Contractors who clean settling tanks, ponds, culverts and canal beds need to remove sludge without draining the water or sending in divers. They want a tracked underwater dredging robot with a station that powers it, stores its umbilical and serves as its garage. The buyer is an integrator who fits each set to one customer's site. He connects his own discharge hose and mains lead, and has one crane lift and a few metres of bank to work from. One operator runs the set from the bank, sees the work on a screen, and must be able to stop everything at once.

The water is fresh or brackish, and the sludge holds sand, rags and stones. Worn pieces must be changeable on site with hand tools.

The maker is a sheet-metal and welding shop with a small machine shop. Special tooling must pay for itself on sixty sets a year, and large sheets are deburred by hand.

| Item | Target or limit |
|---|---|
| Volume | 60 sets a year |
| Works cost | 45,000 euros a set |
| Supply | 380 V three-phase, 63 A CEE plug; 30 kW main drive |
| Slurry | 60 m³/h against 2.5 bar |
| Stones to pass | up to 30 mm |
| Width cleaned in one pass | at least 1.1 m |
| Reach from the station | at least 40 m, to 10 m deep |
| Travel speed | at least 12 m/min |
| Sludge carried at the robot's front | 50 kg |
| Size with the robot parked | 2.4 m wide, 2.0 m long, 2.0 m high |
| Mass, filled and complete | 2000 kg |
| Handling | one crane lift; rolls on a level floor |
| Discharge hose | DN80 grooved coupling, 88.9 mm, AWWA C606 |
| Duty | eight-hour shifts, air to 40 °C |

**Design reasoning**

**What the bed and the crane ask for**

1. The dredge pump sets the power. 60 m³/h at 2.5 bar is 4.2 kW in the water. An open impeller that passes stones is inefficient, so I allow 14 kW at its shaft.
2. The robot weighs an estimated 519 kg. At a friction of 0.8 its tracks can push at most about 4 kN into the bed, and the digging tool should match that.
3. If two of four lifting points carry 2000 kg, each takes 9.8 kN. On a level floor each of the four castors carries about 500 kg, and those drawn are rated at 800 kg.

**Oil through the umbilical**

4. Electric motors in the water would avoid oil losses. But the station's 30 kW motor weighs 245 kg, and at that ratio a 14 kW one weighs 115 kg. A 23 cm³ hydraulic motor weighs about 4 kg, so the robot is hydraulic.
5. The 55 cm³ pump gives about 77 L/min at 20 MPa. Its torque is 55 × 20 / 2π = 175 N m before losses, against the motor's rated 195.
6. The umbilical is 60 mm across. It holds pressure, return and drain hoses and one cable for 24 V, data and video. No mains voltage enters the water.

**Fitting a garage, a reel and a power pack into 2.4 m**

7. Parked, the set is 2.12 m wide. A reel beside the bay would add at least its 552 mm over the flanges to the 2.0 m frame, or 2.55 m in all. The reel therefore hangs above the robot, 57 mm over its lid. The lid falls away aft at 30° and the tail is low, because the robot tips as it crosses the sill.
8. The robot is 917 mm wide over its bolt heads, in a bay of 980 mm. The dredging head is 1322 mm wide and stays outside, over the ramp.
9. The frame is welded mainly from 60 × 60 × 5 mm tube. The 5 mm wall takes M5 threads directly, which saves nut plates.
10. The drum is 430 mm across, so the first layer bends at 245 mm radius, more than the 200 at which the umbilical's bend restrictor locks. Its clamped end turns at 190 mm inside the drum, and its parked loop at about 185 in front of the guide rollers. Both are under that 200, so they must be widened, or allowed by the umbilical's maker and tested. Three layers of nine turns hold 50 m. A level wind would add a screw, a carriage and a drive, so the cost aim rules it out and the operator lays the hose by hand. The turning reel can catch that hand, so a guard must close its front and its underside, which the empty bay leaves open, and a lever outside it shift the hose.

**A head that digs, sweeps and pumps**

11. A pump on the chassis would need a suction hose that flexes through 40° and collects rags. I put the pump on the head, behind the auger. The cylinders then lift about 149 kg.
12. The shroud is 1220 mm wide, more than the tracks, so they run on cleaned bed. Two auger halves of opposite hand, 190 mm across with a 125 mm pitch, sweep to the middle. At 60 r/min they move up to 24 m³/h.
13. Five 36 mm slots guard the intake. Behind them the vanes are 42 mm high and the volute is 60 mm.
14. Wear plate, volute and cover are 450 HB steel and bolted, so each is changed alone. The impeller is cast and hardened 42CrMo4. The cutting edge is a 60 × 8 mm bar of wear steel. Eight M8 bolts hold it under a 6 mm seat that is welded to the shroud's floor, and the floor's edge takes its thrust. Each skid is held by two M10 bolts to a welded lug.
15. The digging load stands still while the auger's stub turns, so the bearing's inner ring would creep. It is pressed on a ground 25.012 mm seat. The outer ring slides in 52.02 mm, since the gearbox locates the auger.

**What each drive needs and gets**

- **Tracks:** 4 kN is needed to dig and 1.1 kN to climb the 13° ramp. Two motors at 450 N m on a 137.5 mm pitch radius give 6.5 kN.
- **Head lift:** 199 kg at 0.41 m is 0.80 kN m. The two cylinders are rated at 4.15 kN m together, which is 10 kN each on a lever of 204 mm with the head right down. At the relief valve's 21 MPa each pulls 16 kN, which puts 17 MPa on a 25 mm pin in double shear.
- **Auger:** 330 N m is 3.5 kN at the rim, close to the tracks' push. The 100 cm³ motor and 2:1 gearbox need 10.4 MPa before losses. At the 16 MPa relief they give 509 N m, and the gearbox bears 520.
- **Impeller:** 52 N m at 2600 r/min is 14.2 kW. The motor needs 15.4 MPa with losses, and an estimated 16.3 reaches it.
- **Reel:** dragging 46 m of hose at 3 kg/m and a friction of 0.5 takes 0.7 kN. 700 N m gives 2.0 kN on the outer layer.
- **Ramp:** pinned level with 5 kN on its nose, each 16 mm pin takes 9.2 kN. The solid 30 mm side bar sees 267 MPa at its pin hole, so it is S355, which yields at 345.

**How sixty sets are made**

- Frame: tube sawn, drilled in a jig and MIG welded.
- Panels, shroud, hull and tank: laser cut and folded, with edges brushed by hand before coating. No press tool is needed for them.
- Pivot holes: cut small, then reamed or bored after welding, because the weld moves them.
- Underwater shafts, axles and pins: turned 304. One hub serves the idlers and all road wheels.
- Impeller: investment cast, because its curved vanes would take long to mill.
- Bought: motors, gearboxes, cylinders, valves, tracks, umbilical, bearings, seals and switchgear.

**Hoses and leads**

- Oil enters the turning reel through a three-way union on one end of the shaft; 24 V, data and video enter through a slip ring on the other.
- An 8 mm rear wall on the robot takes the umbilical's grip. A bend restrictor locks at 200 mm radius.
- Hoses to the head hang in loops, long enough for it to go right down.
- Either stop button drops the main contactor, the reel's torque and the robot's supply.

**Order of assembly and service**

1. Weld and paint the frame, and fit the castors.
2. Set in the tank, its motor and pump, and the cooler.
3. Lower in the reel, then add union, slip ring and guide rollers.
4. Fit the cabinet, panels, roof and ramp.
5. Build the head, pin it to the chassis, and slide each track on with its sprocket and idler.
6. Fit valves and electronics, close the lid, test, and reverse into the bay.

The main motor lifts off without opening the tank. A side hatch lets the strainer out, and a cover under the impeller's eye clears the intake.

**Check against the brief**

- Volume: the processes suit sixty sets. The tools for casting the impeller, pressing the flights and embossing the ramp's plate are not costed.
- Cost: not costed. Hand-laid hose, folded sheet and the shared hub serve it.
- Supply: plug and 30 kW motor met. Full load takes about 61 A by estimate, so the 63 A limit is to be tested, above all at starting.
- Slurry 60 m³/h at 2.5 bar: to be tested. Only about 0.9 MPa of oil pressure is spare.
- Stones: met, 36 mm slots. They are 68 mm long, so a long flat stone can enter. Rags can wind round the auger or cover the slots; clearing them is to be tested.
- Width cleaned: met, 1.22 m.
- Reach: met, about 46 m with two turns left on the drum. Depth of 10 m: to be tested.
- Speed: met, 15.1 m/min. The reel's inner layer pays out only 14.9, so the driver eases off at the end. With pump and auger at full flow, 2 L/min is left for the tracks, or about 3.6 m/min.
- 50 kg at the front: met by the cylinders. Against tipping, the other 370 kg must lie over 199 × 0.48 / 370 = 0.26 m behind the front axles, which is to be weighed. Clearance under the reel at the sill is about 50 mm by estimate, less what the guard below the reel takes, to be tested.
- Size: met, 2.12 × 1.80 × 1.82 m. The head stands 111 mm outside the frame's right side and needs care in transport. With the robot just off the ramp, the set takes up under 1.8 + 1.9 = 3.7 m of bank.
- Mass: to be weighed. The estimate is 1778 kg dry, and 150 L of oil adds 130 kg. That leaves 2000 − (1778 + 130) = 92 kg for the loose hoses, the reel's guard and the new rollers, so it must be weighed with them on. If they weigh more, the limit is missed, since it holds for the filled set, and the frame or the reel must be made lighter. The panels and roof are aluminium, at a higher price: in steel they would add about 9.2 m² × 2 mm × (7.85 − 2.7) = 95 kg, which is more than is left.
- Handling: castors met on a level floor; over a dip two of them can carry about 1000 kg each, more than their rating, so the set may be rolled only on a level floor, as the brief asks. There the trade counts on three castors, at 2000 / 3 = 667 kg each. Lifting lugs to be proof-loaded.
- Discharge: met, 88.9 mm grooved end.
- Water: two anodes and paint protect the steel, but 304 can pit in brackish water. The buyer must give the chloride content, and the shafts and pins may have to be 316L or duplex.
- One operator: a radio handset drives the set, and a screen shows the camera on the head. What it sees in stirred sludge is to be tested.
- Worn pieces changed with hand tools: met. The pump's wearing pieces, the sprockets, the cutting edge and the skids are bolted, since welded ones would need a welder on site. The flights are welded to their tubes, so they are changed as spare auger halves, which are held by bolts and come off once the auger and its gearbox are out of the shroud. The cutting edge's bolts come out first, as their heads stand in the auger's way. Pressed bearings and seals are changed with their wheel, auger end or pump column, which are bolted too.
- Duty: to be tested, above all near the bank. At full load 13.7 kW of the 30 becomes heat. Near the bank most hose is still on the reel and sheds little of it, so the cooler must take it all. One of 12 kW would fall 1.7 short; the one chosen is rated at 14 kW in air at 40 °C, which leaves only 0.3 spare, and its core is 600 mm high. The heat in the closed cabinet is still to be worked out.
- The umbilical must stay slack round its guide rollers; they are not built for the reel's full pull. Winding in pulls it tight over rollers only 50 mm across, so they must be worked out for a bend of 200 mm radius and for the reel's peak of 1100 N m / 0.245 m = 4.5 kN. Such a guide reaches lower, so its clearance over the robot's discharge elbow must be checked.

**To be done next**

1. Redraw the reel's front and underside, with the guard and the lever.
2. Redraw the guide rollers. The model that follows shows neither of these changes yet and can't be released without them.

design.py (build123d, millimetres) builds the pieces and their assembly, and ends with product, the parts list, where each made piece names the folder of its shop programs. Its other words: bodies: what moves as one, the first standing still; joins: how the copies of a body hold; joints: a tree, each at 0 in the pose drawn; stops: copies that meet at the end of a range; loops: pins that close a linkage; couples: gears, screws, belts and cables; cables: drawn only; order: each copy with the way it comes from, and how far; show: about six seconds of the product at work; bends: pressed aside as the other moves; carries: the load of its use; yearly: how many are made in a year; spec: the ratings, loads, sizes and flows of such a product; drives: what moves each axis; tools: tool points with their payload; tolerances: datums, sizes and fits that matter, by piece. Part 1 of 7:

FILE: design.py
"""Tracked underwater dredging robot, parked in the station that powers it and stores its umbilical."""

import math
from functools import cache

from build123d import *


X, Y, Z = Vector(1, 0, 0), Vector(0, 1, 0), Vector(0, 0, 1)
SIDES = (1, -1)
NAMES = {1: "right", -1: "left"}
UP = (Align.CENTER, Align.CENTER, Align.MIN)
DOWN = (Align.CENTER, Align.CENTER, Align.MAX)
CLEARANCE = {3: 3.4, 4: 4.5, 5: 5.5, 6: 6.6, 8: 9, 10: 11, 12: 13.5, 16: 17.5}
TAP_DRILL = {3: 2.5, 4: 3.3, 5: 4.2, 6: 5, 8: 6.8, 10: 8.5, 12: 10.2, 16: 14}
PITCH = {3: 0.5, 4: 0.7, 5: 0.8, 6: 1, 8: 1.25, 10: 1.5, 12: 1.75, 16: 2}
FINE_PITCH, PORT_PITCH = 1.5, {18: 1.5, 22: 1.5, 27: 2}  # of cable glands, and of oil ports to ISO 6149
PORT_RECESS, PORT_TAPER = {18: (19.8, 2.4), 22: (23.8, 2.4), 27: (29.4, 3.1)}, 15  # ISO 6149-1: mouth and depth of the O-ring's seat, and its angle
PORT_DEPTH, PORT_DRILLED = {18: 16.5, 22: 17.5, 27: 21.5}, {18: 19, 22: 20, 27: 25}
STUD_L, STUD_FLATS = {18: 14, 22: 15, 27: 18.5}, {18: 24, 22: 27, 27: 32}  # ISO 6149-2, heavy series
CLINCH = {4: (5.4, 7.9, 2), 6: (8.7, 11, 4)}  # self-clinching nuts: hole, body and height
LOCK_WASHERS = {6: (6.5, 10.8, 2.2), 8: (8.7, 13.5, 2), 10: (10.7, 16.6, 2), 12: (13, 25.4, 3.2)}  # wedge-lock pairs, DIN 25201
CORD, SQUEEZED, CORD_ROOM = 2, 1.5, 2.7  # an O-ring, and the depth and width of its rebate
EDGE_BREAK = 0.3  # the cut edges of sheet and plate are brushed to this before bending and coating; drawn square

# Station frame
WIDTH, DEPTH, BASE_Z, TOP_Z = 2000, 1200, 100, 1760
TUBE, TUBE_WALL, TUBE_R = 60, 5, 8
LIGHT_TUBE, LIGHT_WALL = 40, 3
INNER_X, SILL_Z, HEADER_Z = WIDTH / 2 - TUBE, BASE_Z + TUBE, TOP_Z - TUBE
SPAN_X, SPAN_Y, SPAN_Z = WIDTH - 2 * TUBE, DEPTH - 2 * TUBE, HEADER_Z - SILL_Z
DIVIDER_X = -70
BAY_X, PLANT_X = DIVIDER_X + TUBE / 2, DIVIDER_X - TUBE / 2
MID = (BAY_X + INNER_X) / 2
RIGHT_RAIL_Z = 920
LEFT_RAIL_Z = (SILL_Z + HEADER_Z) / 2
FLOOR_T, FLOOR_INSET, GUIDE_L, GUIDE_PLAY, GUIDE_LEAD = 5, 14, 950, 1, 55
FLOOR_Z = SILL_Z + FLOOR_T
DOOR_POST_X, BRACE_Z, BRACE_ANGLE, GUSSET_T = 665, 1190, 35, 4
LUG_T, LUG_Z, LUG_LEG, LUG_HEIGHT, LUG_HOLE = 6, 1690, 72, 125, 26
CASTOR_X, CASTOR_Y, CASTOR_PLATE, CASTOR_PLATE_T, CASTOR_BOLTS, CASTOR_WHEEL = 905, 95, 170, 10, 70, 70

# Panels and doors
PANEL_T, PANEL_GAP, PANEL_DEPTH = 2, 2, 5
TAB, TAB_T, TAB_HOLE = 50, 6, 28
VENT_D, VENT_PITCH, VENT_ROW, VENT_TOP_Z = 48, 112, 57, 795
ROOF_SKIRT, ROOF_RIB, RIB_SLOT, RIB_SLOTS, RIB_SLOT_PITCH = 22, 40, (45, 10), 8, 85
HOOD_W, HOOD_H, HOOD_DEPTH, HOOD_SLOPE, HOOD_FOOT = 250, 400, 62, 55, 24
HOOD_Z, REAR_VENT_Z, DOOR_CORNER = 1235, 1625, 6
DOOR_DEPTH, DOOR_GAP, DOOR_SILL_Z, HINGE_ZS, HINGE, HINGE_T, HINGE_AXIS = 18, 3, 1272, (1356, 1626), 50, 4, 7
LOCK_INSET, SERVICE_LOCK_Z, KEEPER = 34, 1500, (18, 36, 6)
INLET_Z, INLET_PLATE, INLET_FLANGE, INLET_FLANGE_T, INLET_BOLTS, INLET_BOX_L, MAINS_D = 1060, 180, 105, 6, 85, 110, 24
ANTENNA_THREAD, HANDSET = 16, (200, 80, 75)

# Control cabinet
CAB_W, CAB_H, CAB_Z, CAB_FRONT, CAB_RIM = 775, 800, 885, -20, 20
CAB_BACK = 240
CAB_X, CAB_MID_Z = PLANT_X - CAB_W / 2, CAB_Z + CAB_H / 2
CAB_DOOR_W, CAB_DOOR_H = CAB_W - 2 * (CAB_RIM + DOOR_GAP), CAB_H - 2 * (CAB_RIM + DOOR_GAP)
BUTTON_HOLE, BUTTON_PITCH, BUTTON_ROW, BUTTON_Z = 22.5, 90, 88, 1487  # IEC 60947-5-1, 22 mm
SCREEN_W, SCREEN_H, SCREEN_Z = 282, 198, 1107
BOSS_D, BOSS_L, GEAR_PLATE_T, GROMMET_HOLE, CAB_GLAND, DOOR_FOAM = 19, CAB_RIM + DOOR_GAP - PANEL_T - 1, 4, 40, 40, 5.5

# Ramp
RAMP_W, RAMP_L, RAMP_SLOPE, RAMP_TUBE, RAMP_WALL, RAMP_HINGE_Y, RAMP_LUG_T = 940, 555, 13, 30, 3, -23, 20
TREAD_T, TREAD_PITCH, TREAD_BAR = 3, 45, (28, 6, 1.5)
# Index plungers hold the ramp level, under the parked head, for rolling and craning; pinned so, it bears the vehicle on its nose
PLUNGER_R, PLUNGER_THREAD, PLUNGER_PITCH, PLUNGER_PIN, PLUNGER_THROW, RAMP_LUG_H = 150, 24, 2, 16, 16, 44

# Reel and guide rollers
REEL_Y, REEL_Z, REEL_X = DEPTH / 2, 1290, 40
HOSE_D, HOSE_TURNS, HOSE_LAYERS, LAYER_RISE, HOSE_BEND = 60, 9, 3, 54, 200
OIL_HOSE_D, DRAIN_HOSE_D, TETHER_CABLE_D = 27, 17, 9  # in the umbilical: pressure and return DN19, drain DN12 and the cable
DRUM_D, DRUM_T, REEL_FLANGE_D, REEL_FLANGE_T = 430, 4, 880, 6  # the flanges stand above a fourth layer
DRUM_W = HOSE_D * HOSE_TURNS
LAYER_RS = [(DRUM_D + HOSE_D) / 2 + k * LAYER_RISE for k in range(HOSE_LAYERS)]
REEL_SHAFT_D, REEL_TUBE_D, REEL_TUBE_WALL, REEL_SHAFT_X = 55, 60, 10, (70, 1000)
JOURNAL_D, JOURNAL_L, TRUNNION_X, TRUNNION_D, PORT_X, PORT_FACE_D, PORT_SEAT_R = REEL_SHAFT_D - 0.02, 110, -135, 100, 4, 40, 45
TRUNNION_WAYS, WAY_R, WAY_D, WAY_L = ((0, 27), (180, 27), (90, 22)), 16, 15, 147  # pressure, return and drain: angle and port thread
ANCHOR_ANGLE, ANCHOR_R, ANCHOR, ANCHOR_BOLTS, ENTRY_ANGLE = 225, 140, (116, 46, 90), 90, 100  # the clamp and the window for the umbilical's inner end
REEL_BLOCK = (55, 63.5, 219, 171, 60, 16)  # UCP211: bore, centre height, length, bolt centres, width, bolt
REEL_RAIL_X, REEL_RAIL_Z = INNER_X - TUBE / 2, REEL_Z - REEL_BLOCK[1] - TUBE / 2
RAIL_SLEEVE_D, RAIL_SLEEVE_WALL = 25, 3
REEL_GEAR_W, TORQUE_PLATE_T, REEL_KEY = 120, 10, (16, 7, 90, 4.5)  # DIN 6885-3 flat key
ROLLER_D, ROLLER_WALL, ROLLER_L, ROLLER_Y, ROLLER_ZS = 50, 2, 570, -10, (1265, 1385)
ROLLER_BLOCK = (20, 28, 100, 80, 20, 8)  # UP004
ROLLER_BRACKET = (50, 240, 8)
HOSE_LOOP = [  # the umbilical's free end: points and headings
    ((240, 425, 1596), (-0.15, -1, -0.6)), ((200, 235, 1465), (-0.2, -1, -0.72)), ((160, -10, 1325), (-0.1, -1, -0.35)), ((151, -81, 1280), (-0.1, -1, -1)),
    ((141, -135, 1149), (-0.07, 0, -1)), ((125, -40, 986), (-0.12, 1, -0.55)), ((80, 228, 855), (-0.12, 1, -0.47)), ((72, 304, 819), (-0.1, 1, -0.47))]
HOSE_TIES, COIL_TIES = (1, 3, 5, 6, 7), ((8, 218), (6, 242), (5, 244), (4, 118))  # points of the loop; turn and angle on the coil

# Power pack
TANK_W, TANK_L, TANK_H, TANK_T, TANK_X, TANK_Y = 620, 700, 520, 4, -450, 750
TANK_BASE_T, TANK_FOOT, TANK_RIM, TANK_RIM_T, TANK_LID_T = 5, 40, 45, 8, 12
GASKET_W, GASKET_T, GASKET_ROOM, SPACER_D = 10, 3, 2.5, 16
TANK_TOP_Z = FLOOR_Z + TANK_BASE_T + TANK_H
TANK_LID_Z = TANK_TOP_Z + TANK_RIM_T + GASKET_ROOM + TANK_LID_T
MOTOR_X, MOTOR_Y, MOTOR_FLANGE, MOTOR_BOLTS, MOTOR_SPIGOT, MOTOR_SHAFT = -500, 820, 400, 350, 300, 55  # IEC 200L, FF350
MOTOR_FLANGE_T, BELL_FLANGE_T, BELL_L = 24, 28, 200
RELIEF_L, FEED_HOLE, FEED_FITTING_L = 110, 54, 50
SPILL_D, SPILL_WALL, SPILL_L, SPILL_SLANT, DRAIN_REACH = 30, 3, 225, 45, 260  # the relief block's spill and the case drain end under the oil
HATCH_D, HATCH_OD, HATCH_BOLTS, HATCH_RING_T, HATCH_T = 280, 360, 330, 10, 5
SIGHT_CENTRES, COCK_THREAD, COCK_SOCKET = 254, (21, 1.814), (26.5, 34)  # the drain is G1/2, in a socket to DIN 2986
COOLER_X, COOLER_Y, COOLER_W, COOLER_H = -350, 150, 420, 600

# Tracks
GAUGE, TRACK_W, TRACK_PITCH, TRACK_LINKS, SPROCKET_TEETH = 680, 180, 72, 34, 12
TRACK_INNER_R, TRACK_BODY_R, TRACK_R, HORN_H = 127, 147, 162, 22
WHEELBASE = (TRACK_LINKS - SPROCKET_TEETH) * TRACK_PITCH / 2
IDLER_Y, AXLE_Z = 160, FLOOR_Z + TRACK_R
SPROCKET_Y = IDLER_Y + WHEELBASE
WHEEL_T, ROAD_WHEEL_D, ROAD_WHEEL_PITCH = 20, 120, 168
ROAD_WHEELS = [(IDLER_Y + WHEELBASE / 2 + k * ROAD_WHEEL_PITCH, AXLE_Z - TRACK_INNER_R + ROAD_WHEEL_D / 2) for k in (-1, 0, 1)]
HUB_D, HUB_L, HUB_SEAT, HUB_FLOAT, COLLAR_D, WHEEL_SEAL_W = 70, 136, 41, 1, 35, 10
BEARING_D, BEARING_OD, BEARING_W = 25, 52, 15  # 6205
AUGER_SEAL_OD, AUGER_SEAL_W, SEAL_OVERSIZE, NIPPLE_DEPTH = 47, 12, 0.2, 8  # cassette seals, and grease nipples M6
SHAFT_TIGHT, SHAFT_SLIP, BORE_TIGHT, BORE_SLIP = BEARING_D + 0.012, BEARING_D - 0.02, BEARING_OD - 0.025, BEARING_OD + 0.02  # the tight seats are ground
TRAVEL_PILOT, TRAVEL_BOLTS, SPROCKET_BORE, SPROCKET_BOLTS = 130, 176, 112, 134
STAY, STAY_D, TENSION_TRAVEL, TENSION_LUG = (740, 400), 30, 12, (30, 40, 12)
INNER_TENSION, OUTER_TENSION = (294, 150), (220, 80)  # place of each lug and length of its screw: the inner one ends behind the idler

# Chassis and body
HULL_X, PLATE_T, HULL_T, HULL_Z, DECK_Z, BODY_FRONT = 230, 10, 5, 225, 500, 230
BODY_REAR, HULL_REAR = 810, 1100  # the tail is low, to pass under the reel as the vehicle tips on to the ramp
TRACK_ROOM = GAUGE - 2 * (HULL_X + PLATE_T)
GUARD_X, GUARD_T, GUARD_R = HULL_X + PLATE_T + TRACK_ROOM, 8, 140
BODY_W, BODY_T, BODY_TOP, LID_BAND, LID_SLOPE, BODY_WING = 660, 3, 790, 65, 25, (25, 200)
BODY_REAR_T, REAR_TOP_W, REAR_TOP_L, REAR_TOP_Y = 8, 450, 240, 960
LID_BREAK, LID_FALL, LID_TAIL = 660, 30, 185  # from here the lid falls away aft, to clear the reel's flange at the sill
GRIP_Z, GRIP_L, GRIP_BOLTS, GRIP_HOLE = 610, 60, 90, 80  # the hole's edge stands clear of the hoses as they fan out
VERTEBRAE, VERTEBRA_D, VERTEBRA_NECK = 9, 92, 76  # the umbilical leaves aft through a bend restrictor
HOSE_TRAY_Y, HOSE_TRAY_H = 600, 80
ANODE = (120, 40, 20, 80)  # length, width, thickness and screw centres
BODY_Z, BODY_L, BODY_Y = DECK_Z + HULL_T, BODY_REAR - BODY_FRONT, (BODY_FRONT + BODY_REAR) / 2
FORK, FORK_PLAY = 54, 1
CHEEK_X, ARM_X = HULL_X - FORK - PLATE_T, HULL_X - FORK / 2
RAM_BASE, SHELF_Z, SHELF_Y, SHELF_T, LAMP_D = (140, 620), 672, 130, 6, 62
PIN_D, PIN_L, BUSH_OD, ARM_BOSS_D = 25, FORK + 2 * PLATE_T + 1, 32, 55
FLAG_D, FLAG_T, FLAG_REACH, FLAG_WAYS = 40, 5, 34, {"lift": 90, "base": -90, "eye": -62}  # each pin is kept from turning by a flag and a screw
TRAY_W, TRAY_L, TRAY_Y, TRAY_T = 560, 530, 527, 5
MANIFOLD, MANIFOLD_Y, VALVE_XS, PUMP_VALVE, LIFT_VALVE, AUGER_VALVE = (320, 100, 100), 520, (-115, -52, 11, 61, 111), 1, 2, 3
GALLERY_D, GALLERY_THREAD, FITTING_L, NIPPLE_L, COMPENSATOR_H = 18, 27, 28, 20, 40
POD_D, POD_BORE, POD_H, POD_FLOOR, POD_LID_T, POD_BOLTS, POD_AT = 170, 130, 80, 14, 12, 154, (150, 695)
BOARD_W, BOARD_L, BOARD_T, BOARD_INSET, SPACER_L, SOCKET_PITCH, SOCKET_Y = 96, 80, 1.6, 5, 6, 13, 30

# Head: x across, y aft and z up from the auger's axis, before it is tilted
AUGER_Y, AUGER_Z, HEAD_TILT, LIFT_RANGE = -315, 405, 18, (-32, 8)
SHROUD_W, SHROUD_T, SHROUD_R, SHROUD_LIP, SHROUD_TOP, SHROUD_BROW, NECK_ANGLE = 1220, 4, 120, 33, 80, 24, 30
SHROUD_OUT = SHROUD_R + SHROUD_T
END_T, END_R, END_BOSS_D, END_BOLTS, END_BOSS_L, END_CAP_T = 8, 152, 100, 78, 29, 6
CORE_D, CORE_WALL, CORE_X, AUGER_SHAFT_D, SLEEVE_L, SLEEVE_SPIGOT = 50, 4, (75, 605), 30, 45, 12
CROSS_BOLT, CROSS_HOLE = 15, 12.2
STUB_TIP, STUB_RELIEF_D, STUB_RELIEF_W = 4, 24.6, 2  # the stub's end beyond its bearing, and the grinding relief at its shoulder
END_PILOT_D, END_PILOT_L, END_POCKET_D = 58, 3, 44  # the pilot centres the cap and lengthens the bearing's bore
CIRCLIP_T, CIRCLIP_GROOVE_D, CIRCLIP_GROOVE_W = 1.2, 23.9, 1.3  # DIN 471 for a shaft of 25
FLIGHT_D, FLIGHT_PITCH, FLIGHT_T, FLIGHT_TURNS, FLIGHT_X = 190, 125, 6, 4, 103
FLIGHT_PHASE = 280
PIVOT, RAM_EYE, ARM_T, RIB_T = (400, 65), (72, 170), 12, 6
ARM_WRAP, ARM_TOE = 50, 8  # how far an arm reaches over the shroud's top, and the width of its blunt ends
RAIL_D, RAIL_WALL, RAIL_L, RAIL_ALONG, RAIL_POST_D, RAIL_POST_L, RAIL_POST_PITCH = 25, 2, 1280, -68, 12, 34, 236
RAIL_STAY_D, RAIL_STAY_R, RAIL_STAY_X, RAIL_STAY_OUT = 8, 12, RAIL_L / 2 + 7, 118
LIP_W, LIP_T, LIP_EDGE, LIP_BEVEL, LIP_RAKE = 60, 8, 1.5, 30, 6
LIP_SEAT_T, LIP_SEAT_RUN, LIP_BOLTS, LIP_BOLT_PITCH = 6, (38, 22), 8, 160  # the seat's reach ahead of the floor's edge, and back over the floor
WORK_TILT, SKID_X, SKID_T = 2.5, 554, 12  # the head's tilt when its skids stand on the bed
SKID_BOLTS = ((96, -99), (126, -86))
GEARBOX_SIZE, GEARBOX_L, GEARBOX_RATIO = 116, 84, 2  # large enough for a crown wheel that bears the auger's torque
SAE_PILOT, SAE_BOLTS, SAE_FLANGE_T = 82.55, 106.4, 16  # SAE A, two bolts
SUCTION_W, SUCTION_Z, SUCTION_END = 240, (-28, 48), 350
GRATE_SLOT, GRATE_PITCH, CLEANOUT_D, CLEANOUT_BOLTS = 36, 49, 110, 136  # every passage in the pump is wider than a slot
PUMP_AT, RISER_AT = (28, 280), (-115, 245)
CASING_R, CHAMBER_R, LOBE_R, PUMP_EYE = 154, 132, 68, 110
SUCTION_PLATE_T, WEAR_PLATE_T, VOLUTE_T, PUMP_COVER_T = 10, 10, 60, 12
VOLUTE_Z = SUCTION_Z[1] + SUCTION_PLATE_T + WEAR_PLATE_T
PUMP_TOP_Z = VOLUTE_Z + VOLUTE_T + PUMP_COVER_T
IMPELLER_D, IMPELLER_T, IMPELLER_BORE, IMPELLER_GAP, IMPELLER_HUB_D, IMPELLER_HUB_L = 180, 10, 20, 2, 40, 32
VANES, VANE_T, VANE_R, VANE_ANGLE, VANE_H, VANE_OFFSET, BACK_VANES, BACK_VANE_T, BACK_VANE_H = 3, 7, 62, 85, 42, 38, 6, 6, 4
COLUMN_D, COLUMN_Z, COLUMN_L, COLUMN_FLANGE, COLUMN_SPIGOT, COLUMN_BOLTS = 90, 22, 142, 134, 80, 112
SEAT_T, SEAT_FLOOR, SEAT_SKIRT, SEAT_BOLTS, SEAT_SEAL = 43, 27, 6, 71, 84
THRUST_D, THRUST_OD, THRUST_W = 30, 72, 30.2  # 3306
PUMP_BEARING_ZS, PUMP_SEAL, SMALL_KEY = (36, 101), (37, 56, 64, 43), (6, 6, 28, 3.5)  # the seal: sleeve, upper and lower seat, and length
RISER_D, RISER_WALL, RISER_TOP, RISER_FLANGE_T, ELBOW_R = 80, 3, 590, 8, 100
RISER_BAND = (255, 85)  # above the auger's axis, and its length
MOUTH_D, MOUTH_GROOVE, MOUTH_LAND, MOUTH_L = 88.9, 84.9, 15.9, 36  # grooved pipe end DN80, AWWA C606
CAMERA_D, CAMERA_BRACKET_T = 76, 4


# Places

def spot(at, z=Z, x=None):
    """A frame at a point. A screw's frame lies under its head, with z pointing out of the work."""
    return Location(Plane(at, x_dir=x, z_dir=z))


def polar(r, angle, centre=(0, 0)):
    return centre[0] + r * math.cos(math.radians(angle)), centre[1] + r * math.sin(math.radians(angle))


def ring(d, count, z=0.0, start=0.0):
    return [Pos(*polar(d / 2, start + 360 * k / count), z) for k in range(count)]


def corners(w, h, z=0.0):
    return [Pos(i * w / 2, j * h / 2, z) for i in SIDES for j in SIDES]


def on(frame, seats):
    return [frame * seat for seat in seats]


def lifted(seats, z):
    return [seat * Pos(0, 0, z) for seat in seats]


def point(frame, x=0.0, y=0.0, z=0.0):
    return (frame * Pos(x, y, z)).position


def way(frame, direction=Z):
    return point(frame, *direction) - frame.position


def across(s, x, y, z):
    """A frame on the vehicle's right (1) or left (-1), with z pointing outward."""
    return spot((MID + s * x, y, z), s * X, Y)


def upright(s, x, t, frame=Pos(MID, 0, 0)):
    """The frame of a plate, t thick, that stands fore and aft with its inner face x from the middle."""
    return frame * spot((x if s > 0 else -x - t, 0, 0), X, Y)


FLIP = Rot(180, 0, 0)
tan = lambda angle: math.tan(math.radians(angle))
sin = lambda angle: math.sin(math.radians(angle))
cos = lambda angle: math.cos(math.radians(angle))

# Station
FRONT_POSTS = {s: Pos(s * (WIDTH - TUBE) / 2, TUBE / 2, BASE_Z) for s in SIDES}
TOP_RAILS = [spot((-INNER_X, y, TOP_Z - TUBE / 2), X, Y) for y in (TUBE / 2, DEPTH - TUBE / 2)]
DIVIDERS = [Pos(DIVIDER_X, y, SILL_Z) for y in (TUBE / 2, DEPTH - TUBE / 2)]
CABINET_RAIL = spot((-INNER_X, PANEL_DEPTH + TUBE / 2, CAB_Z - TUBE / 2), X, Y)
LEFT_REEL_RAIL = spot((DIVIDER_X, TUBE, REEL_RAIL_Z), Y, Z)
RIGHT_REEL_RAIL = spot((REEL_RAIL_X, FLOOR_INSET, REEL_RAIL_Z), Y, Z)
PLANT_W = PLANT_X + INNER_X
PLANT_FLOOR = Pos(PLANT_X - PLANT_W / 2, DEPTH / 2, SILL_Z)
ROOFS = [Location((0, DEPTH / 2, TOP_Z), (0, 0, turn)) for turn in (0, 180)]
ROOF_HOLES = [Pos(x, s * (DEPTH - TUBE) / 2, PANEL_T) for x in (150, 850) for s in SIDES]
ROOF_SEATS = [roof * hole for roof in ROOFS for hole in ROOF_HOLES]
SURROUND = spot((0, 0, 0), -Y, X)
SURROUND_TOP = TOP_Z - ROOF_SKIRT - 2
SURROUND_SEATS = on(SURROUND, [*(Pos(x, z, PANEL_T) for x in (TUBE / 2 - WIDTH / 2, DIVIDER_X) for z in (915, 1050, 1370, 1655)),
    *(Pos(x, HEADER_Z + 18, PANEL_T) for x in (-880, -600, -510, -440, -340, DIVIDER_X))])
RAIL_HOLES = on(SURROUND, [Pos(x, HEADER_Z + 24) for x in (255, 335, 395, 510)])


def opening(low, high, outward):
    """A panel's frame on its inner face, and the width and height of the opening between two corners of the frame's outside."""
    low, high = Vector(low), Vector(high)
    return spot((low + high) / 2 - outward * PANEL_DEPTH, outward, Z.cross(outward)), math.hypot(high.X - low.X, high.Y - low.Y), high.Z - low.Z


OPENINGS = {
    "Upper side panel": [opening((WIDTH / 2, TUBE, RIGHT_RAIL_Z + TUBE / 2), (WIDTH / 2, DEPTH - TUBE, HEADER_Z), X)],
    "Lower side panel": [opening((WIDTH / 2, TUBE, SILL_Z), (WIDTH / 2, DEPTH - TUBE, RIGHT_RAIL_Z - TUBE / 2), X)],
    "Vented side panel": [opening((-WIDTH / 2, TUBE, a), (-WIDTH / 2, DEPTH - TUBE, b), -X)
        for a, b in ((SILL_Z, LEFT_RAIL_Z - TUBE / 2), (LEFT_RAIL_Z + TUBE / 2, HEADER_Z))],
    "Plant rear panel": [opening((-INNER_X, DEPTH, SILL_Z), (PLANT_X, DEPTH, HEADER_Z), Y)],
    "Bay rear panel": [opening((BAY_X, DEPTH, SILL_Z), (INNER_X, DEPTH, HEADER_Z), Y)],
    "Vented front panel": [opening((-INNER_X, 0, SILL_Z), (PLANT_X, 0, CAB_Z), -Y)],
}


def panel_holes(w, h):
    """A screw at each corner, and one more on each side of a tall panel."""
    return [Pos(i * (w / 2 - TAB_HOLE), j * (h / 2 - TAB_HOLE), PANEL_T) for i in SIDES for j in ((1, 0, -1) if h > w else SIDES)]


PANEL_SEATS = {name: [frame * hole for frame, w, h in frames for hole in panel_holes(w, h)] for name, frames in OPENINGS.items()}
HOOD = spot((WIDTH / 2 - PANEL_DEPTH + PANEL_T + HOOD_DEPTH, REEL_Y, HOOD_Z), -X, -Y)
HOOD_RAKE = (HOOD_DEPTH - PANEL_T - 3 * PANEL_T * (1 - cos(HOOD_SLOPE))) / sin(HOOD_SLOPE)
HOOD_END = HOOD_H / 2 + 3 * PANEL_T * sin(HOOD_SLOPE) + HOOD_RAKE * cos(HOOD_SLOPE)
HOOD_HOLES = [hole * FLIP for hole in (*corners(HOOD_W - 30, 2 * HOOD_END + HOOD_FOOT + 4, HOOD_DEPTH - PANEL_T),
    *(Pos(s * (HOOD_W / 2 + 3 * PANEL_T + HOOD_FOOT / 2 + 2), 0, HOOD_DEPTH - PANEL_T) for s in SIDES))]
INLET = spot((INLET_PLATE / 2 - INNER_X, DEPTH - PANEL_DEPTH, INLET_Z), Y, X)
INLET_HOLES = corners(INLET_BOLTS, INLET_BOLTS, INLET_FLANGE_T)
INLET_BOX, INLET_GLAND = INLET * Pos(0, 0, -TAB_T), Pos(0, 0, -INLET_BOX_L) * FLIP
LEFT_RAIL = spot(((TUBE - WIDTH) / 2, TUBE, LEFT_RAIL_Z), Y, Z)
MAINS_CLIPS = [spot((-INNER_X, y, LEFT_RAIL_Z - 10), X, Y) for y in (790, 540)]
ANTENNA = Pos(-290, 560, TOP_Z + PANEL_T)
HANDSET_TRAY = Pos(820, 70, REEL_RAIL_Z + TUBE / 2)  # behind the small door

SERVICE_DOOR_X = (DOOR_POST_X + LIGHT_TUBE / 2 + DOOR_GAP, INNER_X - DOOR_GAP)
SERVICE_DOOR_W, SERVICE_DOOR_H = SERVICE_DOOR_X[1] - SERVICE_DOOR_X[0], HEADER_Z - DOOR_SILL_Z - 2 * DOOR_GAP
SERVICE_DOOR = spot((sum(SERVICE_DOOR_X) / 2, 0, (HEADER_Z + DOOR_SILL_Z) / 2), Y, -X)
HINGES = [spot((INNER_X - DOOR_GAP / 2, 0, z), -Y, X) for z in HINGE_ZS]
HINGE_HOLES = {s: [Pos(s * 17, j * 15, HINGE_T) for j in SIDES] for s in SIDES}
HINGE_SEATS = {s: [hinge * hole for hinge in HINGES for hole in HINGE_HOLES[s]] for s in SIDES}
CAB_DOOR = spot((CAB_X, CAB_FRONT - PANEL_T, CAB_MID_Z), Y, -X)
CAB_FACE = spot((CAB_X, CAB_FRONT - PANEL_T, 0), -Y, X)
CAB_PIVOT = (CAB_X - CAB_DOOR_W / 2 + 12, CAB_FRONT - PANEL_T + 12)
PIVOT_SEATS = [spot((*CAB_PIVOT, CAB_MID_Z + s * CAB_H / 2), s * Z) for s in SIDES]
LOCKS = {"cabinet": CAB_FACE * Pos(CAB_DOOR_W / 2 - LOCK_INSET, CAB_MID_Z + 15), "service": spot((SERVICE_DOOR_X[0] + LOCK_INSET, 0, SERVICE_LOCK_Z), -Y, X)}
LOCK_HOLES = [Pos(0, y, -PANEL_T) * FLIP for y in (22, -40)]
BUTTONS = [[CAB_FACE * Pos((k - 2) * BUTTON_PITCH, BUTTON_Z - row * BUTTON_ROW) for k in range(5)] for row in range(3)]
ALARM_LAMP = CAB_FACE * Pos(0, BUTTON_Z + BUTTON_ROW)
SCREEN = CAB_FACE * Pos(0, SCREEN_Z)
SCREEN_HOLES = corners(SCREEN_W - 16, SCREEN_H - 16, 5)
CAB_SHELL = spot((CAB_X, CAB_BACK, CAB_MID_Z), -Y, X)
CAB_ENDS = [Pos(CAB_X, (CAB_FRONT + CAB_BACK - PANEL_T) / 2, z) for z in (CAB_Z, CAB_Z + CAB_H - PANEL_T)]
CAB_FLOOR_SEATS = [Pos(CAB_X + s * 280, PANEL_DEPTH + TUBE / 2, CAB_Z + PANEL_T) for s in SIDES]
CAB_WALL_SEATS = [spot((PLANT_X - PANEL_T, TUBE / 2, z), -X) for z in (1120, 1560)]
CAB_GLANDS = on(CAB_SHELL, [Pos(x, y) * FLIP for x, y in ((-290, -345), (0, -345), (120, -345), (290, 355), (200, 355))])
RESISTOR, RESISTOR_SIZE = spot((-600, CAB_BACK + BOSS_L, 1560), Y, X), (340, 100, 50)  # stands off the cabinet's back, in the vented bay
RESISTOR_HOLES = corners(RESISTOR_SIZE[0] + 44, RESISTOR_SIZE[1] - 30, 3)
EARTHS = {  # seats of the earth lugs, whose barrels point along x
    "frame": spot((CAB_X + 220, PANEL_DEPTH + TUBE, CAB_Z - TUBE / 2), Y, -X), "cabinet": spot((CAB_X + 330, 60, CAB_Z + PANEL_T), Z, Y),
    "door": spot((CAB_PIVOT[0] + 120, CAB_FRONT, 1120), Y, -Z)}
DOOR_SWING, DOOR_STAY_W, DOOR_STAY_T, STAY_BUSH, STAY_TAB_T, STAY_WASHER_T = 100, 16, 3, (8, 4), 5, 1.2  # a slotted stay stops the cabinet's door
STAY_ON_DOOR, STAY_ON_FLOOR = Vector(150, 14), Vector(230, 40)  # from the door's pivot
STAY_Z = CAB_MID_Z - CAB_DOOR_H / 2 + PANEL_T + STAY_TAB_T
STAY_POST = Pos(*CAB_PIVOT, CAB_Z + PANEL_T) * Pos(STAY_ON_FLOOR)
STAY_POST_D, STAY_POST_L = 20, STAY_Z - STAY_POST.position.Z
DOOR_STAY = spot(Vector(*CAB_PIVOT, STAY_Z) + STAY_ON_DOOR, Z, STAY_ON_FLOOR - STAY_ON_DOOR)
CLIPS = [spot((x, TUBE, TOP_Z - 27), Y, X) for x in (120, 420, 720)]
GEAR_PLATE = CAB_SHELL * Pos(0, 5, PANEL_T + BOSS_L)
GEAR_PLATE_SIZE = (700, 610)
GEAR_PLATE_HOLES = corners(GEAR_PLATE_SIZE[0] - 40, GEAR_PLATE_SIZE[1] - 40, GEAR_PLATE_T)
SWITCHGEAR = {  # width, height, depth and place on the gear plate
    "Main breaker": (90, 155, 82, -270, -130), "Contactor": (75, 125, 120, -165, -130), "Soft starter": (145, 260, 140, -30, -110),
    "Reel inverter": (72, 145, 135, 260, 160), "Power supply": (85, 125, 125, -260, 160), "Controller": (150, 100, 75, -110, 160),
    "Safety relay": (45, 100, 115, 20, 160), "Radio receiver": (90, 110, 45, 130, 160), "Terminal strip": (180, 50, 45, 190, -150),
    "Branch breaker": (54, 85, 75, 190, -10), "Load relays": (45, 85, 75, 100, -10), "Video isolator": (22, 85, 85, 149, -10),
}


def device_holes(w, h):
    return [Pos(s * (w / 2 - 10), s * (h / 2 + 9), 3) for s in SIDES]


DEVICE_SEATS = [GEAR_PLATE * Pos(x, y, GEAR_PLATE_T) * hole for w, h, _, x, y in SWITCHGEAR.values() for hole in device_holes(w, h)]

RAMP_CORNER = 1.5 * RAMP_WALL
RAMP_HINGE_Z = (RAMP_L - RAMP_CORNER) * sin(RAMP_SLOPE) + (RAMP_TUBE / 2 - RAMP_CORNER) * cos(RAMP_SLOPE) + RAMP_CORNER
RAMP = Location((MID, RAMP_HINGE_Y, RAMP_HINGE_Z), (RAMP_SLOPE, 0, 0))
RAMP_SIDE_L, RAMP_LATCH_Y, LATCH_AXIS, LATCH_THROW, RAMP_KEEPER_T = RAMP_L - RAMP_TUBE / 2, 420, 14, 16, 6
RAMP_LATCHES = {s: RAMP * spot((s * RAMP_W / 2, -RAMP_LATCH_Y, 0), s * X, -Y) for s in SIDES}
PLUNGERS = {s: across(s, RAMP_W / 2 + 1 + RAMP_LUG_T, RAMP_HINGE_Y - PLUNGER_R, RAMP_HINGE_Z) for s in SIDES}

REEL = spot((0, REEL_Y, REEL_Z), X, Y)
REEL_BLOCKS = on(REEL, [Pos(0, 0, DIVIDER_X), Pos(0, 0, REEL_RAIL_X)])
REEL_GEAR = REEL * Pos(0, 0, REEL_RAIL_X - TUBE / 2 - TORQUE_PLATE_T)
REEL_GEAR_HOLES = [Pos(*polar(85, angle), TORQUE_PLATE_T) for angle in (0, 60, 120, 180)]
TORQUE_SEATS = [spot((INNER_X, REEL_Y + s * 150, REEL_RAIL_Z), X) for s in SIDES]
SLIP_RING, UNION = REEL * Pos(0, 0, INNER_X), REEL * Pos(0, 0, TRUNNION_X) * Rot(0, 180, 0)
SLIP_RING_SEAT = spot((INNER_X + 3, REEL_Y, REEL_RAIL_Z), X)
UNION_D, UNION_L, UNION_STAY_T, UNION_PORTS = 110, 142, 4, (40, 75, 110)
UNION_STAY_W, UNION_STAY_LEGS, UNION_SCREWS = 80, (55, 90), 56  # two screws in each leg hold the union against its seals' drag
UNION_DOWEL, DOWEL_HOLE, TRUNNION_DRILLED = spot((0, -18, TRUNNION_X), -Z), (6.2, 12), 25
WAY_MOUTHS = [spot((*polar(WAY_R, angle), TRUNNION_X), -Z) for angle, _ in TRUNNION_WAYS]
UNION_RAIL_SEATS = [spot((PLANT_X - UNION_STAY_T, REEL_Y + s * UNION_SCREWS / 2, REEL_RAIL_Z - 5), -X) for s in SIDES]
UNION_SEATS = [spot((TRUNNION_X - 50, REEL_Y + s * UNION_SCREWS / 2, REEL_Z - UNION_D / 2 - UNION_STAY_T), -Z) for s in SIDES]
TRUNNION_PORTS = [Rot(0, 0, angle) * spot((PORT_SEAT_R, 0, PORT_X), X, Z) for angle, _ in TRUNNION_WAYS]
ANCHOR_FRAME = Rot(0, 0, ANCHOR_ANGLE) * Pos(ANCHOR_R, 0, 0)
ANCHOR_HOLES = [ANCHOR_FRAME * Pos(s * ANCHOR_BOLTS / 2, 0, REEL_FLANGE_T) for s in SIDES]
ROLLER_X = (BAY_X + DOOR_POST_X - LIGHT_TUBE / 2) / 2
ROLLER_BLOCK_X = ROLLER_L / 2 + 24


def block_holes(size):
    """The bolt seats of a pillow block whose shaft runs along z and whose foot faces -y."""
    bore, height, length, centres, width, bolt = size
    return [spot((s * centres / 2, height / 3 - height, 0), Y) for s in SIDES]


ROLLER_BLOCKS = [spot((ROLLER_X + s * ROLLER_BLOCK_X, ROLLER_Y, z), -s * X, -s * Z) for z in ROLLER_ZS for s in SIDES]
ROLLER_BRACKETS = [spot((x, ROLLER_Y + ROLLER_BLOCK[1], sum(ROLLER_ZS) / 2), Y, s * X) for x, s in ((BAY_X, 1), (DOOR_POST_X - LIGHT_TUBE / 2, -1))]

TANK = Pos(TANK_X, TANK_Y, FLOOR_Z)
TANK_FOOT_HOLES = corners(TANK_W - 120, TANK_L + TANK_FOOT, TANK_BASE_T)
TANK_WALLS = [TANK * Rot(0, 0, turn) * spot((0, -TANK_L / 2, TANK_BASE_T + TANK_H / 2), Y, X) for turn in (0, 180)]
TANK_SIDE = TANK * spot((-TANK_W / 2, 0, TANK_BASE_T), -X, -Y)  # behind the lower left panel
HATCH, SIGHT_GAUGE, COCK = on(TANK_SIDE, [Pos(TANK_Y - MOTOR_Y, 215), Pos(230, 330), Pos(230, 16)])
HATCH_COVER, HATCH_HOLES = HATCH * Pos(0, 0, HATCH_RING_T + GASKET_ROOM), ring(HATCH_BOLTS, 8, HATCH_T, 22.5)
SIGHT_HOLES = [Pos(0, s * SIGHT_CENTRES / 2) for s in SIDES]
TANK_LID = Pos(TANK_X, TANK_Y, TANK_LID_Z - TANK_LID_T)
TANK_LID_HOLES = [Pos(i * (TANK_W / 2 - 26), j * (TANK_L / 2 - 26), TANK_LID_T) for i in (-1, 0, 1) for j in (-1, 0, 1) if i or j]
BELL = Pos(MOTOR_X, MOTOR_Y, TANK_LID_Z)
MOTOR_HOLES = [Rot(0, 0, 45 + 90 * k) * Pos(0, MOTOR_BOLTS / 2, MOTOR_FLANGE_T) for k in range(4)]
BELL_THREADS, BELL_HOLES = lifted(MOTOR_HOLES, BELL_FLANGE_T - MOTOR_FLANGE_T), ring(MOTOR_BOLTS, 4, BELL_FLANGE_T / 2)
OIL_PUMP = BELL * Pos(0, 0, BELL_FLANGE_T - BELL_L) * FLIP
OIL_PUMP_HOLES = [Pos(s * 73, 0, 16) for s in SIDES]  # SAE B, two bolts
FILTER, RELIEF = Pos(-250, 510, TANK_LID_Z), Pos(-450, 500, TANK_LID_Z)
FILTER_HOLES, RELIEF_HOLES = [Pos(s * 62, 0, 12) for s in SIDES], [Pos(s * 48, 0, 60) for s in SIDES]
RELIEF_INLET, RELIEF_SPILL = RELIEF * Pos(0, -20) * FLIP, RELIEF * Pos(0, 32)
BREATHER, SENSOR, TANK_DRAIN = Pos(-670, 490, TANK_LID_Z), Pos(-680, 570, TANK_LID_Z), Pos(-225, 660, TANK_LID_Z)
COOLER = Pos(COOLER_X, COOLER_Y, FLOOR_Z)
COOLER_HOLES = corners(COOLER_W - 20, 130, 4)
FAN = COOLER * spot((0, 45, COOLER_H / 2 + 20), Y, X)

# Vehicle
HEAD = Location((MID, AUGER_Y, AUGER_Z), (-HEAD_TILT, 0, 0))
LIFT_AT = tuple(point(HEAD, 0, *PIVOT))[1:]
EYE_AT = tuple(point(HEAD, 0, *RAM_EYE))[1:]


def ram_length(lift):
    """From pin to pin, with the head raised by this angle."""
    y, z = EYE_AT[0] - LIFT_AT[0], EYE_AT[1] - LIFT_AT[1]
    return math.dist(RAM_BASE, polar(math.hypot(y, z), math.degrees(math.atan2(z, y)) - lift, LIFT_AT))


RAM_L, RAM_SHUT, RAM_OPEN = ram_length(0), ram_length(LIFT_RANGE[1]), ram_length(LIFT_RANGE[0])
RAM_WAY = Vector(0, EYE_AT[0] - RAM_BASE[0], EYE_AT[1] - RAM_BASE[1]).normalized()
RAMS = {s: spot((MID + s * ARM_X, *RAM_BASE), RAM_WAY, X) for s in SIDES}
TRAVEL_MOTORS = {s: across(s, HULL_X + PLATE_T, SPROCKET_Y, AXLE_Z) for s in SIDES}
SPROCKET_SEAT = GAUGE / 2 - WHEEL_T / 2 - HULL_X - PLATE_T
TRAVEL_HOLES, SPROCKET_HOLES = ring(TRAVEL_BOLTS, 6, 12), ring(SPROCKET_BOLTS, 6, WHEEL_T)
BODY_MID = Pos(MID, BODY_Y, 0)
LID_INSET, LID_SCREW_Y, LID_SCREW_PITCH, LID_SCREWS = 22, 295, 110, 4
LID_SCREW_YS = [LID_SCREW_Y - BODY_Y + k * LID_SCREW_PITCH for k in range(LID_SCREWS)]
LID_HOLES = [Pos(s * (BODY_W / 2 - LID_INSET), y, BODY_T) for s in SIDES for y in LID_SCREW_YS]
LID = BODY_MID * Pos(0, 0, BODY_TOP)
BODY_BACK = spot((MID, BODY_REAR - BODY_T, BODY_Z), Y, -X)
TERMINATION = BODY_BACK * Pos(0, GRIP_Z - BODY_Z, BODY_REAR_T)
TERMINATION_HOLES = [hole * FLIP for hole in corners(GRIP_BOLTS, GRIP_BOLTS, -BODY_REAR_T)]
HOSE_TRAY = Pos(MID, 0, GRIP_Z - VERTEBRA_D / 2 - BODY_T)
HULL, DECK, REAR_TOP = Pos(MID, (BODY_FRONT + HULL_REAR) / 2, HULL_Z), Pos(MID, 0, DECK_Z), Pos(MID, REAR_TOP_Y, BODY_Z)
REAR_TOP_HOLES = corners(REAR_TOP_W - 30, REAR_TOP_L - 60, BODY_T)
HULL_ANODE, ANODE_HOLES = spot((MID, HULL_REAR, DECK_Z - 120), Y, X), [Pos(s * ANODE[3] / 2, 0, ANODE[2]) for s in SIDES]
BODY_FACE = spot((MID, BODY_FRONT + BODY_T, BODY_Z), -Y, X)
BODY_PORTS = [Pos(x, z) for x, z in ((-65, 225), (-42, 170), (125, 185), (ARM_X, 212), (-ARM_X, 212), (ARM_X, 150), (-ARM_X, 150), (45, 225))]
TRAY = Pos(MID, TRAY_Y, BODY_Z)
TRAY_HOLES = [Pos(s * (TRAY_W / 2 - 13), k * (TRAY_L / 2 - 60), TRAY_T) for s in SIDES for k in (-1, 0, 1)]
VALVE_BLOCK = Pos(MID, MANIFOLD_Y, BODY_Z + TRAY_T)
MANIFOLD_HOLES = [hole * FLIP for hole in corners(MANIFOLD[0] - 80, MANIFOLD[1] - 20, -TRAY_T)]
VALVES = [Pos(x, 0, MANIFOLD[2]) for x in VALVE_XS]
SMALL_FACE = dict(  # ISO 4401-03, for the tracks, the lift and the auger
    ports={"P": (10.4, 1.25), "T": (-10.4, 1.25), "A": (0, -7.55), "B": (0, 9.95)}, port=7.5, way=7, thread=18, screw=5,
    holes=[Pos(s * x, y) for s in SIDES for x, y in ((15.5, -20.25), (16.25, 20.25))])
LARGE_FACE = dict(  # ISO 4401-05, for the slurry pump
    ports={"P": (16.7, 0), "T": (-9.5, 23.8), "A": (1.6, -10.3), "B": (1.6, 10.3)}, port=11.2, way=12, thread=22, screw=6, holes=corners(46, 54))
VALVE_FACES = [LARGE_FACE if k == PUMP_VALVE else SMALL_FACE for k in range(len(VALVES))]
SMALL_VALVES = [valve for valve, face in zip(VALVES, VALVE_FACES) if face is SMALL_FACE]
SMALL_VALVE_H, LARGE_VALVE_H, SMALL_PLUG, LARGE_PLUG = 42, 80, (60, 66), (100, 100)  # a coil's plug: from the middle, and its height
WAY_ZS, RETURN_Y = {"P": 24, "T": 66, "A": 83, "B": 48}, 30
SERVICE_PORTS = [spot((x + face["ports"][port][0], -MANIFOLD[1] / 2, WAY_ZS[port]), -Y, X) for x, face in zip(VALVE_XS, VALVE_FACES) for port in "AB"]
RETURN_DRILLINGS = [spot((valve.position.X + SMALL_FACE["ports"]["T"][0], MANIFOLD[1] / 2, WAY_ZS["T"]), Y) for valve in SMALL_VALVES]
GALLERY_PORTS = {s: [spot((s * MANIFOLD[0] / 2, y, WAY_ZS[port]), s * X) for port, y in (("P", 0), ("T", RETURN_Y))] for s in SIDES}
PLUG_THREAD, PLUG_DEPTH = (8, 1), 12
DRAIN_BLOCK, DRAIN_BLOCK_HOLES = Pos(MID, 690, BODY_Z), [Pos(s * 45, 0, TRAY_T) for s in SIDES]
DRAIN_NIPPLES = [spot((0, 0, 0), Z), spot((-20, -20, -20), -Y), *(spot((s * 25, 20, -20), Y) for s in (-1, 1))]  # umbilical, pump motor and travel motors
POD = Pos(MID + POD_AT[0], POD_AT[1], BODY_Z + TRAY_T)
POD_FOOT_HOLES = [hole * FLIP for hole in ring(POD_BOLTS, 3, -TRAY_T, 30)]
POD_LID_HOLES, POD_GLANDS = ring(POD_BOLTS, 6, POD_LID_T), [Pos(x, y, POD_LID_T)
    for x, y in ((-26, SOCKET_Y), (-SOCKET_PITCH / 2, -SOCKET_Y), (2.5 * SOCKET_PITCH, -SOCKET_Y))]
BOARD_HOLES = corners(BOARD_W - 2 * BOARD_INSET, BOARD_L - 2 * BOARD_INSET, BOARD_T)
BOARD = Pos(0, 0, POD_FLOOR + SPACER_L)

NECK = Rot(-NECK_ANGLE, 0, 0)
SAE_HOLES = [Pos(s * SAE_BOLTS / 2, 0, SAE_FLANGE_T) for s in SIDES]
AUGER_MOTOR = NECK * Pos(0, 0, SHROUD_OUT)
AUGER_ENDS = {s: spot((s * (SHROUD_W / 2 + END_T), 0, 0), s * X, Y) for s in SIDES}

END_HOLES = ring(END_BOLTS, 4, END_BOSS_L + END_CAP_T, 45)
BOLT_PHASE = FLIGHT_PHASE - 53
LIP = Pos(0, -SHROUD_LIP, -SHROUD_OUT) * Rot(LIP_RAKE, 0, 0)
LIP_HOLES = [LIP * Pos((k - (LIP_BOLTS - 1) / 2) * LIP_BOLT_PITCH, -20, LIP_T / 2 + LIP_SEAT_T) for k in range(LIP_BOLTS)]
SKID_SEATS = [spot((s * SKID_X, y, z), -s * X) for s in SIDES for y, z in SKID_BOLTS]
SUCTION_BOX = Pos(0, SHROUD_OUT, SUCTION_Z[0] - SHROUD_T)
CLEANOUT, CLEANOUT_HOLES = Pos(PUMP_AT[0], 255, SUCTION_Z[0] - SHROUD_T) * FLIP, ring(CLEANOUT_BOLTS, 4, SHROUD_T, 45)
HEAD_ANODE = spot((0, SUCTION_END, 10), Y, X)
END_NIPPLE = spot((END_BOSS_D / 2, 0, 10), X, Z)
PUMP = Pos(*PUMP_AT, PUMP_TOP_Z)
RISER = Pos(*RISER_AT, PUMP_TOP_Z)
CASING_HOLES = [PUMP * Pos(*polar((CASING_R + CHAMBER_R) / 2, angle)) for angle in (245, 290, 335, 20, 65, 110)]
RISER_HOLES = ring(2 * LOBE_R - 26, 6, RISER_FLANGE_T, 140)  # three go through the casing, three into its cover
COLUMN_HOLES, SEAT_HOLES = ring(COLUMN_BOLTS, 4, 12, 55), ring(SEAT_BOLTS, 6, SEAT_FLOOR)
COLUMN, MOTOR_SEAT = PUMP * Pos(0, 0, COLUMN_Z), PUMP * Pos(0, 0, COLUMN_Z + COLUMN_L)
PUMP_MOTOR = MOTOR_SEAT * Pos(0, 0, SEAT_T)
OIL_PLUGS = [spot((0, s * COLUMN_FLANGE / 2, COLUMN_Z / 2), s * Y) for s in SIDES]
CAMERA_BRACKET_Y, CAMERA_BRACKET_H = -54, 116
CAMERA_SHELF = AUGER_MOTOR * Pos(0, CAMERA_BRACKET_Y + 2 * CAMERA_BRACKET_T, SAE_FLANGE_T + 2 * CAMERA_BRACKET_T + CAMERA_BRACKET_H) * Rot(NECK_ANGLE, 0, 0) * Pos(0, 0,
    2 * CAMERA_BRACKET_T)
CAMERA_HOLES = [Pos(s * 18, 42, -CAMERA_BRACKET_T) * FLIP for s in SIDES]


# Features that many pieces share; each works on the part that is being built

def rod(d, low, high, frame=Location(), mode=Mode.ADD):
    with Locations(frame * Pos(0, 0, low)):
        Cylinder(d / 2, high - low, align=UP, mode=mode)


def bore(d, low, high, frame=Location()):
    rod(d, low, high, frame, Mode.SUBTRACT)


def block(xs, ys, zs, frame=Location(), mode=Mode.ADD, r=0):
    """A box between these limits, with its upright edges rounded by r."""
    with BuildSketch(Plane(frame * Pos(sum(xs) / 2, sum(ys) / 2, zs[0]))) as plan:
        RectangleRounded(xs[1] - xs[0], ys[1] - ys[0], r) if r else Rectangle(xs[1] - xs[0], ys[1] - ys[0])
    extrude(plan.sketch, zs[1] - zs[0], mode=mode)


def plate(w, h, t, r=0, z=0.0, frame=Location(), mode=Mode.ADD):
    block((-w / 2, w / 2), (-h / 2, h / 2), (z, z + t), frame, mode, r)


def prism(points, t, plane=Plane.XY, mode=Mode.ADD):
    """An outline of straight lines, extruded; a third number rounds that corner."""
    with BuildSketch(plane) as outline:
        Polygon(*[p[:2] for p in points], align=None)
        for p in points:
            if len(p) > 2:
                fillet(outline.vertices().sort_by_distance((*p[:2], 0))[0], p[2])
    extrude(outline.sketch, t, dir=plane.z_dir, mode=mode)


def turned(points, frame=Location(), mode=Mode.ADD):
    """An outline of (diameter, z), revolved about z."""
    with BuildSketch(Plane(frame * Rot(90, 0, 0))) as outline:
        Polygon(*[(d / 2, z) for d, z in points], align=None)
    revolve(outline.sketch, Axis(frame.position, way(frame)), mode=mode)


def holes(seats, d, depth, place=Location()):
    """Holes under seats, for a piece that stands at place."""
    with Locations(*on(place.inverse(), seats)):
        Cylinder(d / 2, depth, align=DOWN, mode=Mode.SUBTRACT)


def blind_threads(seats, d, depth, place=Location()):
    """Threads to this depth under the seats, drilled three pitches deeper."""
    holes(seats, d, depth, place)
    holes(seats, TAP_DRILL[d], depth + 3 * PITCH[d], place)


def passages(seats, d, depth):
    """Oil and grease ways, drilled so that their points reach this depth."""
    for seat in seats:
        turned([(0, 0), (d, 0), (d, 0.3 * d - depth), (0, -depth)], seat, Mode.SUBTRACT)


def port_recess(d, less=0.0):
    """The outline of the seat for a stud's O-ring: a taper, then 45 degrees down to the thread."""
    mouth, depth = PORT_RECESS[d][0] - less, PORT_RECESS[d][1]
    foot = mouth - 2 * depth * tan(PORT_TAPER)
    return [(0, 0), (mouth, 0), (foot, -depth), (foot - 2, -depth - 1), (0, -depth - 1)]


def oil_ports(seats, d, drilled=None):
    """Ports to ISO 6149-1."""
    core = d - PORT_PITCH[d]
    holes(seats, d, PORT_DEPTH[d])
    passages(seats, core, (drilled or PORT_DRILLED[d]) + 0.3 * core)
    for seat in seats:
        turned(port_recess(d), seat, Mode.SUBTRACT)


def flange(plane, a, b, angle, shape, t, r=None):
    """Bends a flange from the edge a to b of the sheet on plane (the sheet lies to the left; a positive angle folds up).
    shape: its length, or its further corners about the middle of the edge. Gives the flange's plane."""
    r = r or t
    a, b, up = plane.from_local_coords(a), plane.from_local_coords(b), plane.z_dir
    run, half = (a - b).normalized(), (a - b).length / 2
    hinge = Axis(a + up * (t + r if angle > 0 else -r), run if angle > 0 else -run)
    revolve(Face(Wire.make_polygon([a, b, b + up * t, a + up * t])), hinge, abs(angle))
    middle = Vertex((a + b) / 2).rotate(hinge, abs(angle))
    bent = Plane(Vector(middle), x_dir=run, z_dir=up.rotate(Axis((0, 0, 0), hinge.direction), abs(angle)))
    prism([(-half, 0), (half, 0), *(shape if isinstance(shape, list) else [(half, shape), (-half, shape)])], t, bent)
    return bent


def square_tube(length, size=TUBE, wall=TUBE_WALL, r=TUBE_R, start=0.0):
    with BuildSketch(Plane.XY.offset(start)) as section:
        RectangleRounded(size, size, r)
        RectangleRounded(size - 2 * wall, size - 2 * wall, r - wall, mode=Mode.SUBTRACT)
    extrude(section.sketch, length)


def mitre(z, angle, keep):
    """Cuts a bar along z at a slant across its x."""
    split(bisect_by=Plane((0, 0, z), z_dir=(-sin(angle), 0, cos(angle))), keep=keep)


def pipe(d, inner, low, high):
    rod(d, low, high)
    bore(inner, low, high)


def hexagon(flats, low, high, frame=Location(), mode=Mode.ADD):
    with BuildSketch(Plane(frame * Pos(0, 0, low))) as section:
        RegularPolygon(flats / 2, 6, major_radius=False)
    extrude(section.sketch, high - low, mode=mode)


def keyway(key, d, z):
    """A round-ended seat for key (width, height, length, depth) on the +x side of a shaft along z."""
    with BuildSketch(Plane((d / 2 - key[3], 0, z), x_dir=Z, z_dir=X)) as seat:
        SlotOverall(key[2], key[0])
    extrude(seat.sketch, key[1], mode=Mode.SUBTRACT)


def hub_keyway(key, d, low, high):
    block((0, d / 2 - key[3] + key[1] + 0.3), (-key[0] / 2, key[0] / 2), (low, high), mode=Mode.SUBTRACT)


def vents(columns, rows, top):
    """Staggered round holes, centred on x = 0."""
    holes([Pos((k - (columns - 1 - row % 2) / 2) * VENT_PITCH, top - row * VENT_ROW, PANEL_T) for row in range(rows) for k in range(columns - row % 2)], VENT_D, PANEL_T)


def panel(name):
    frame, w, h = OPENINGS[name][0]
    plate(w - 2 * PANEL_GAP, h - 2 * PANEL_GAP, PANEL_T, 3)
    holes(panel_holes(w, h), CLEARANCE[5], PANEL_T)
    return frame


def door_tray(w, h, notch=0):
    """A door with four folded edges; its face lies on z = 0. A notch at each corner takes a filler."""
    x, y, t = w / 2 - 2 * PANEL_T, h / 2 - 2 * PANEL_T, PANEL_T
    u, v = (w / 2 - notch, h / 2 - notch) if notch else (x - 1, y - 1)
    plate(2 * x, 2 * y, t)
    for corner in corners(w - notch, h - notch) if notch else ():
        plate(notch, notch, t, frame=corner, mode=Mode.SUBTRACT)
    for a, b in (((-u, -y), (u, -y)), ((x, -v), (x, v)), ((u, y), (-u, y)), ((-x, v), (-x, -v))):
        flange(Plane.XY, a, b, 90, DOOR_DEPTH - 2 * t, t)


def lock_cutout(lock, door):
    holes([lock], 20.5, PANEL_T, door)
    holes(on(lock, LOCK_HOLES), CLEARANCE[4], PANEL_T, door)


# Station: frame

def make_rear_post():
    with BuildPart() as post:
        square_tube(TOP_Z - BASE_Z)
    return post.part


def make_left_post():
    with BuildPart() as post:
        square_tube(TOP_Z - BASE_Z)
        holes(SURROUND_SEATS, 5, PANEL_T + TUBE_WALL + 1, FRONT_POSTS[-1])
    return post.part


def make_right_post():
    with BuildPart() as post:
        square_tube(TOP_Z - BASE_Z)
        holes(HINGE_SEATS[1], 5, HINGE_T + TUBE_WALL + 1, FRONT_POSTS[1])
    return post.part


def make_base_rail():
    with BuildPart() as rail:
        square_tube(SPAN_X)
    return rail.part


def make_front_top_rail():
    with BuildPart() as rail:
        square_tube(SPAN_X)
        holes(ROOF_SEATS + SURROUND_SEATS + RAIL_HOLES + CLIPS, 5, PANEL_T + TUBE_WALL + 1, TOP_RAILS[0])
    return rail.part


def make_rear_top_rail():
    with BuildPart() as rail:
        square_tube(SPAN_X)
        holes(ROOF_SEATS, 5, PANEL_T + TUBE_WALL + 1, TOP_RAILS[1])
    return rail.part


def make_cross_rail():
    with BuildPart() as rail:
        square_tube(SPAN_Y)
    return rail.part


def make_left_rail():
    with BuildPart() as rail:
        square_tube(SPAN_Y)
        holes(MAINS_CLIPS, 5, TUBE_WALL + 1, LEFT_RAIL)
    return rail.part


def make_front_divider():
    with BuildPart() as post:
        square_tube(SPAN_Z)
        holes(SURROUND_SEATS, 5, PANEL_T + TUBE_WALL + 1, DIVIDERS[0])
        holes(CAB_WALL_SEATS, 5, PANEL_T + TUBE_WALL + 1, DIVIDERS[0])
    return post.part


def make_rear_divider():
    with BuildPart() as post:
        square_tube(SPAN_Z)
    return post.part


def make_cabinet_rail():
    with BuildPart() as rail:
        square_tube(PLANT_W)
        holes([*PANEL_SEATS["Vented front panel"], *CAB_FLOOR_SEATS, STAY_POST, EARTHS["frame"]], 5, PANEL_T + TUBE_WALL + 1, CABINET_RAIL)
    return rail.part
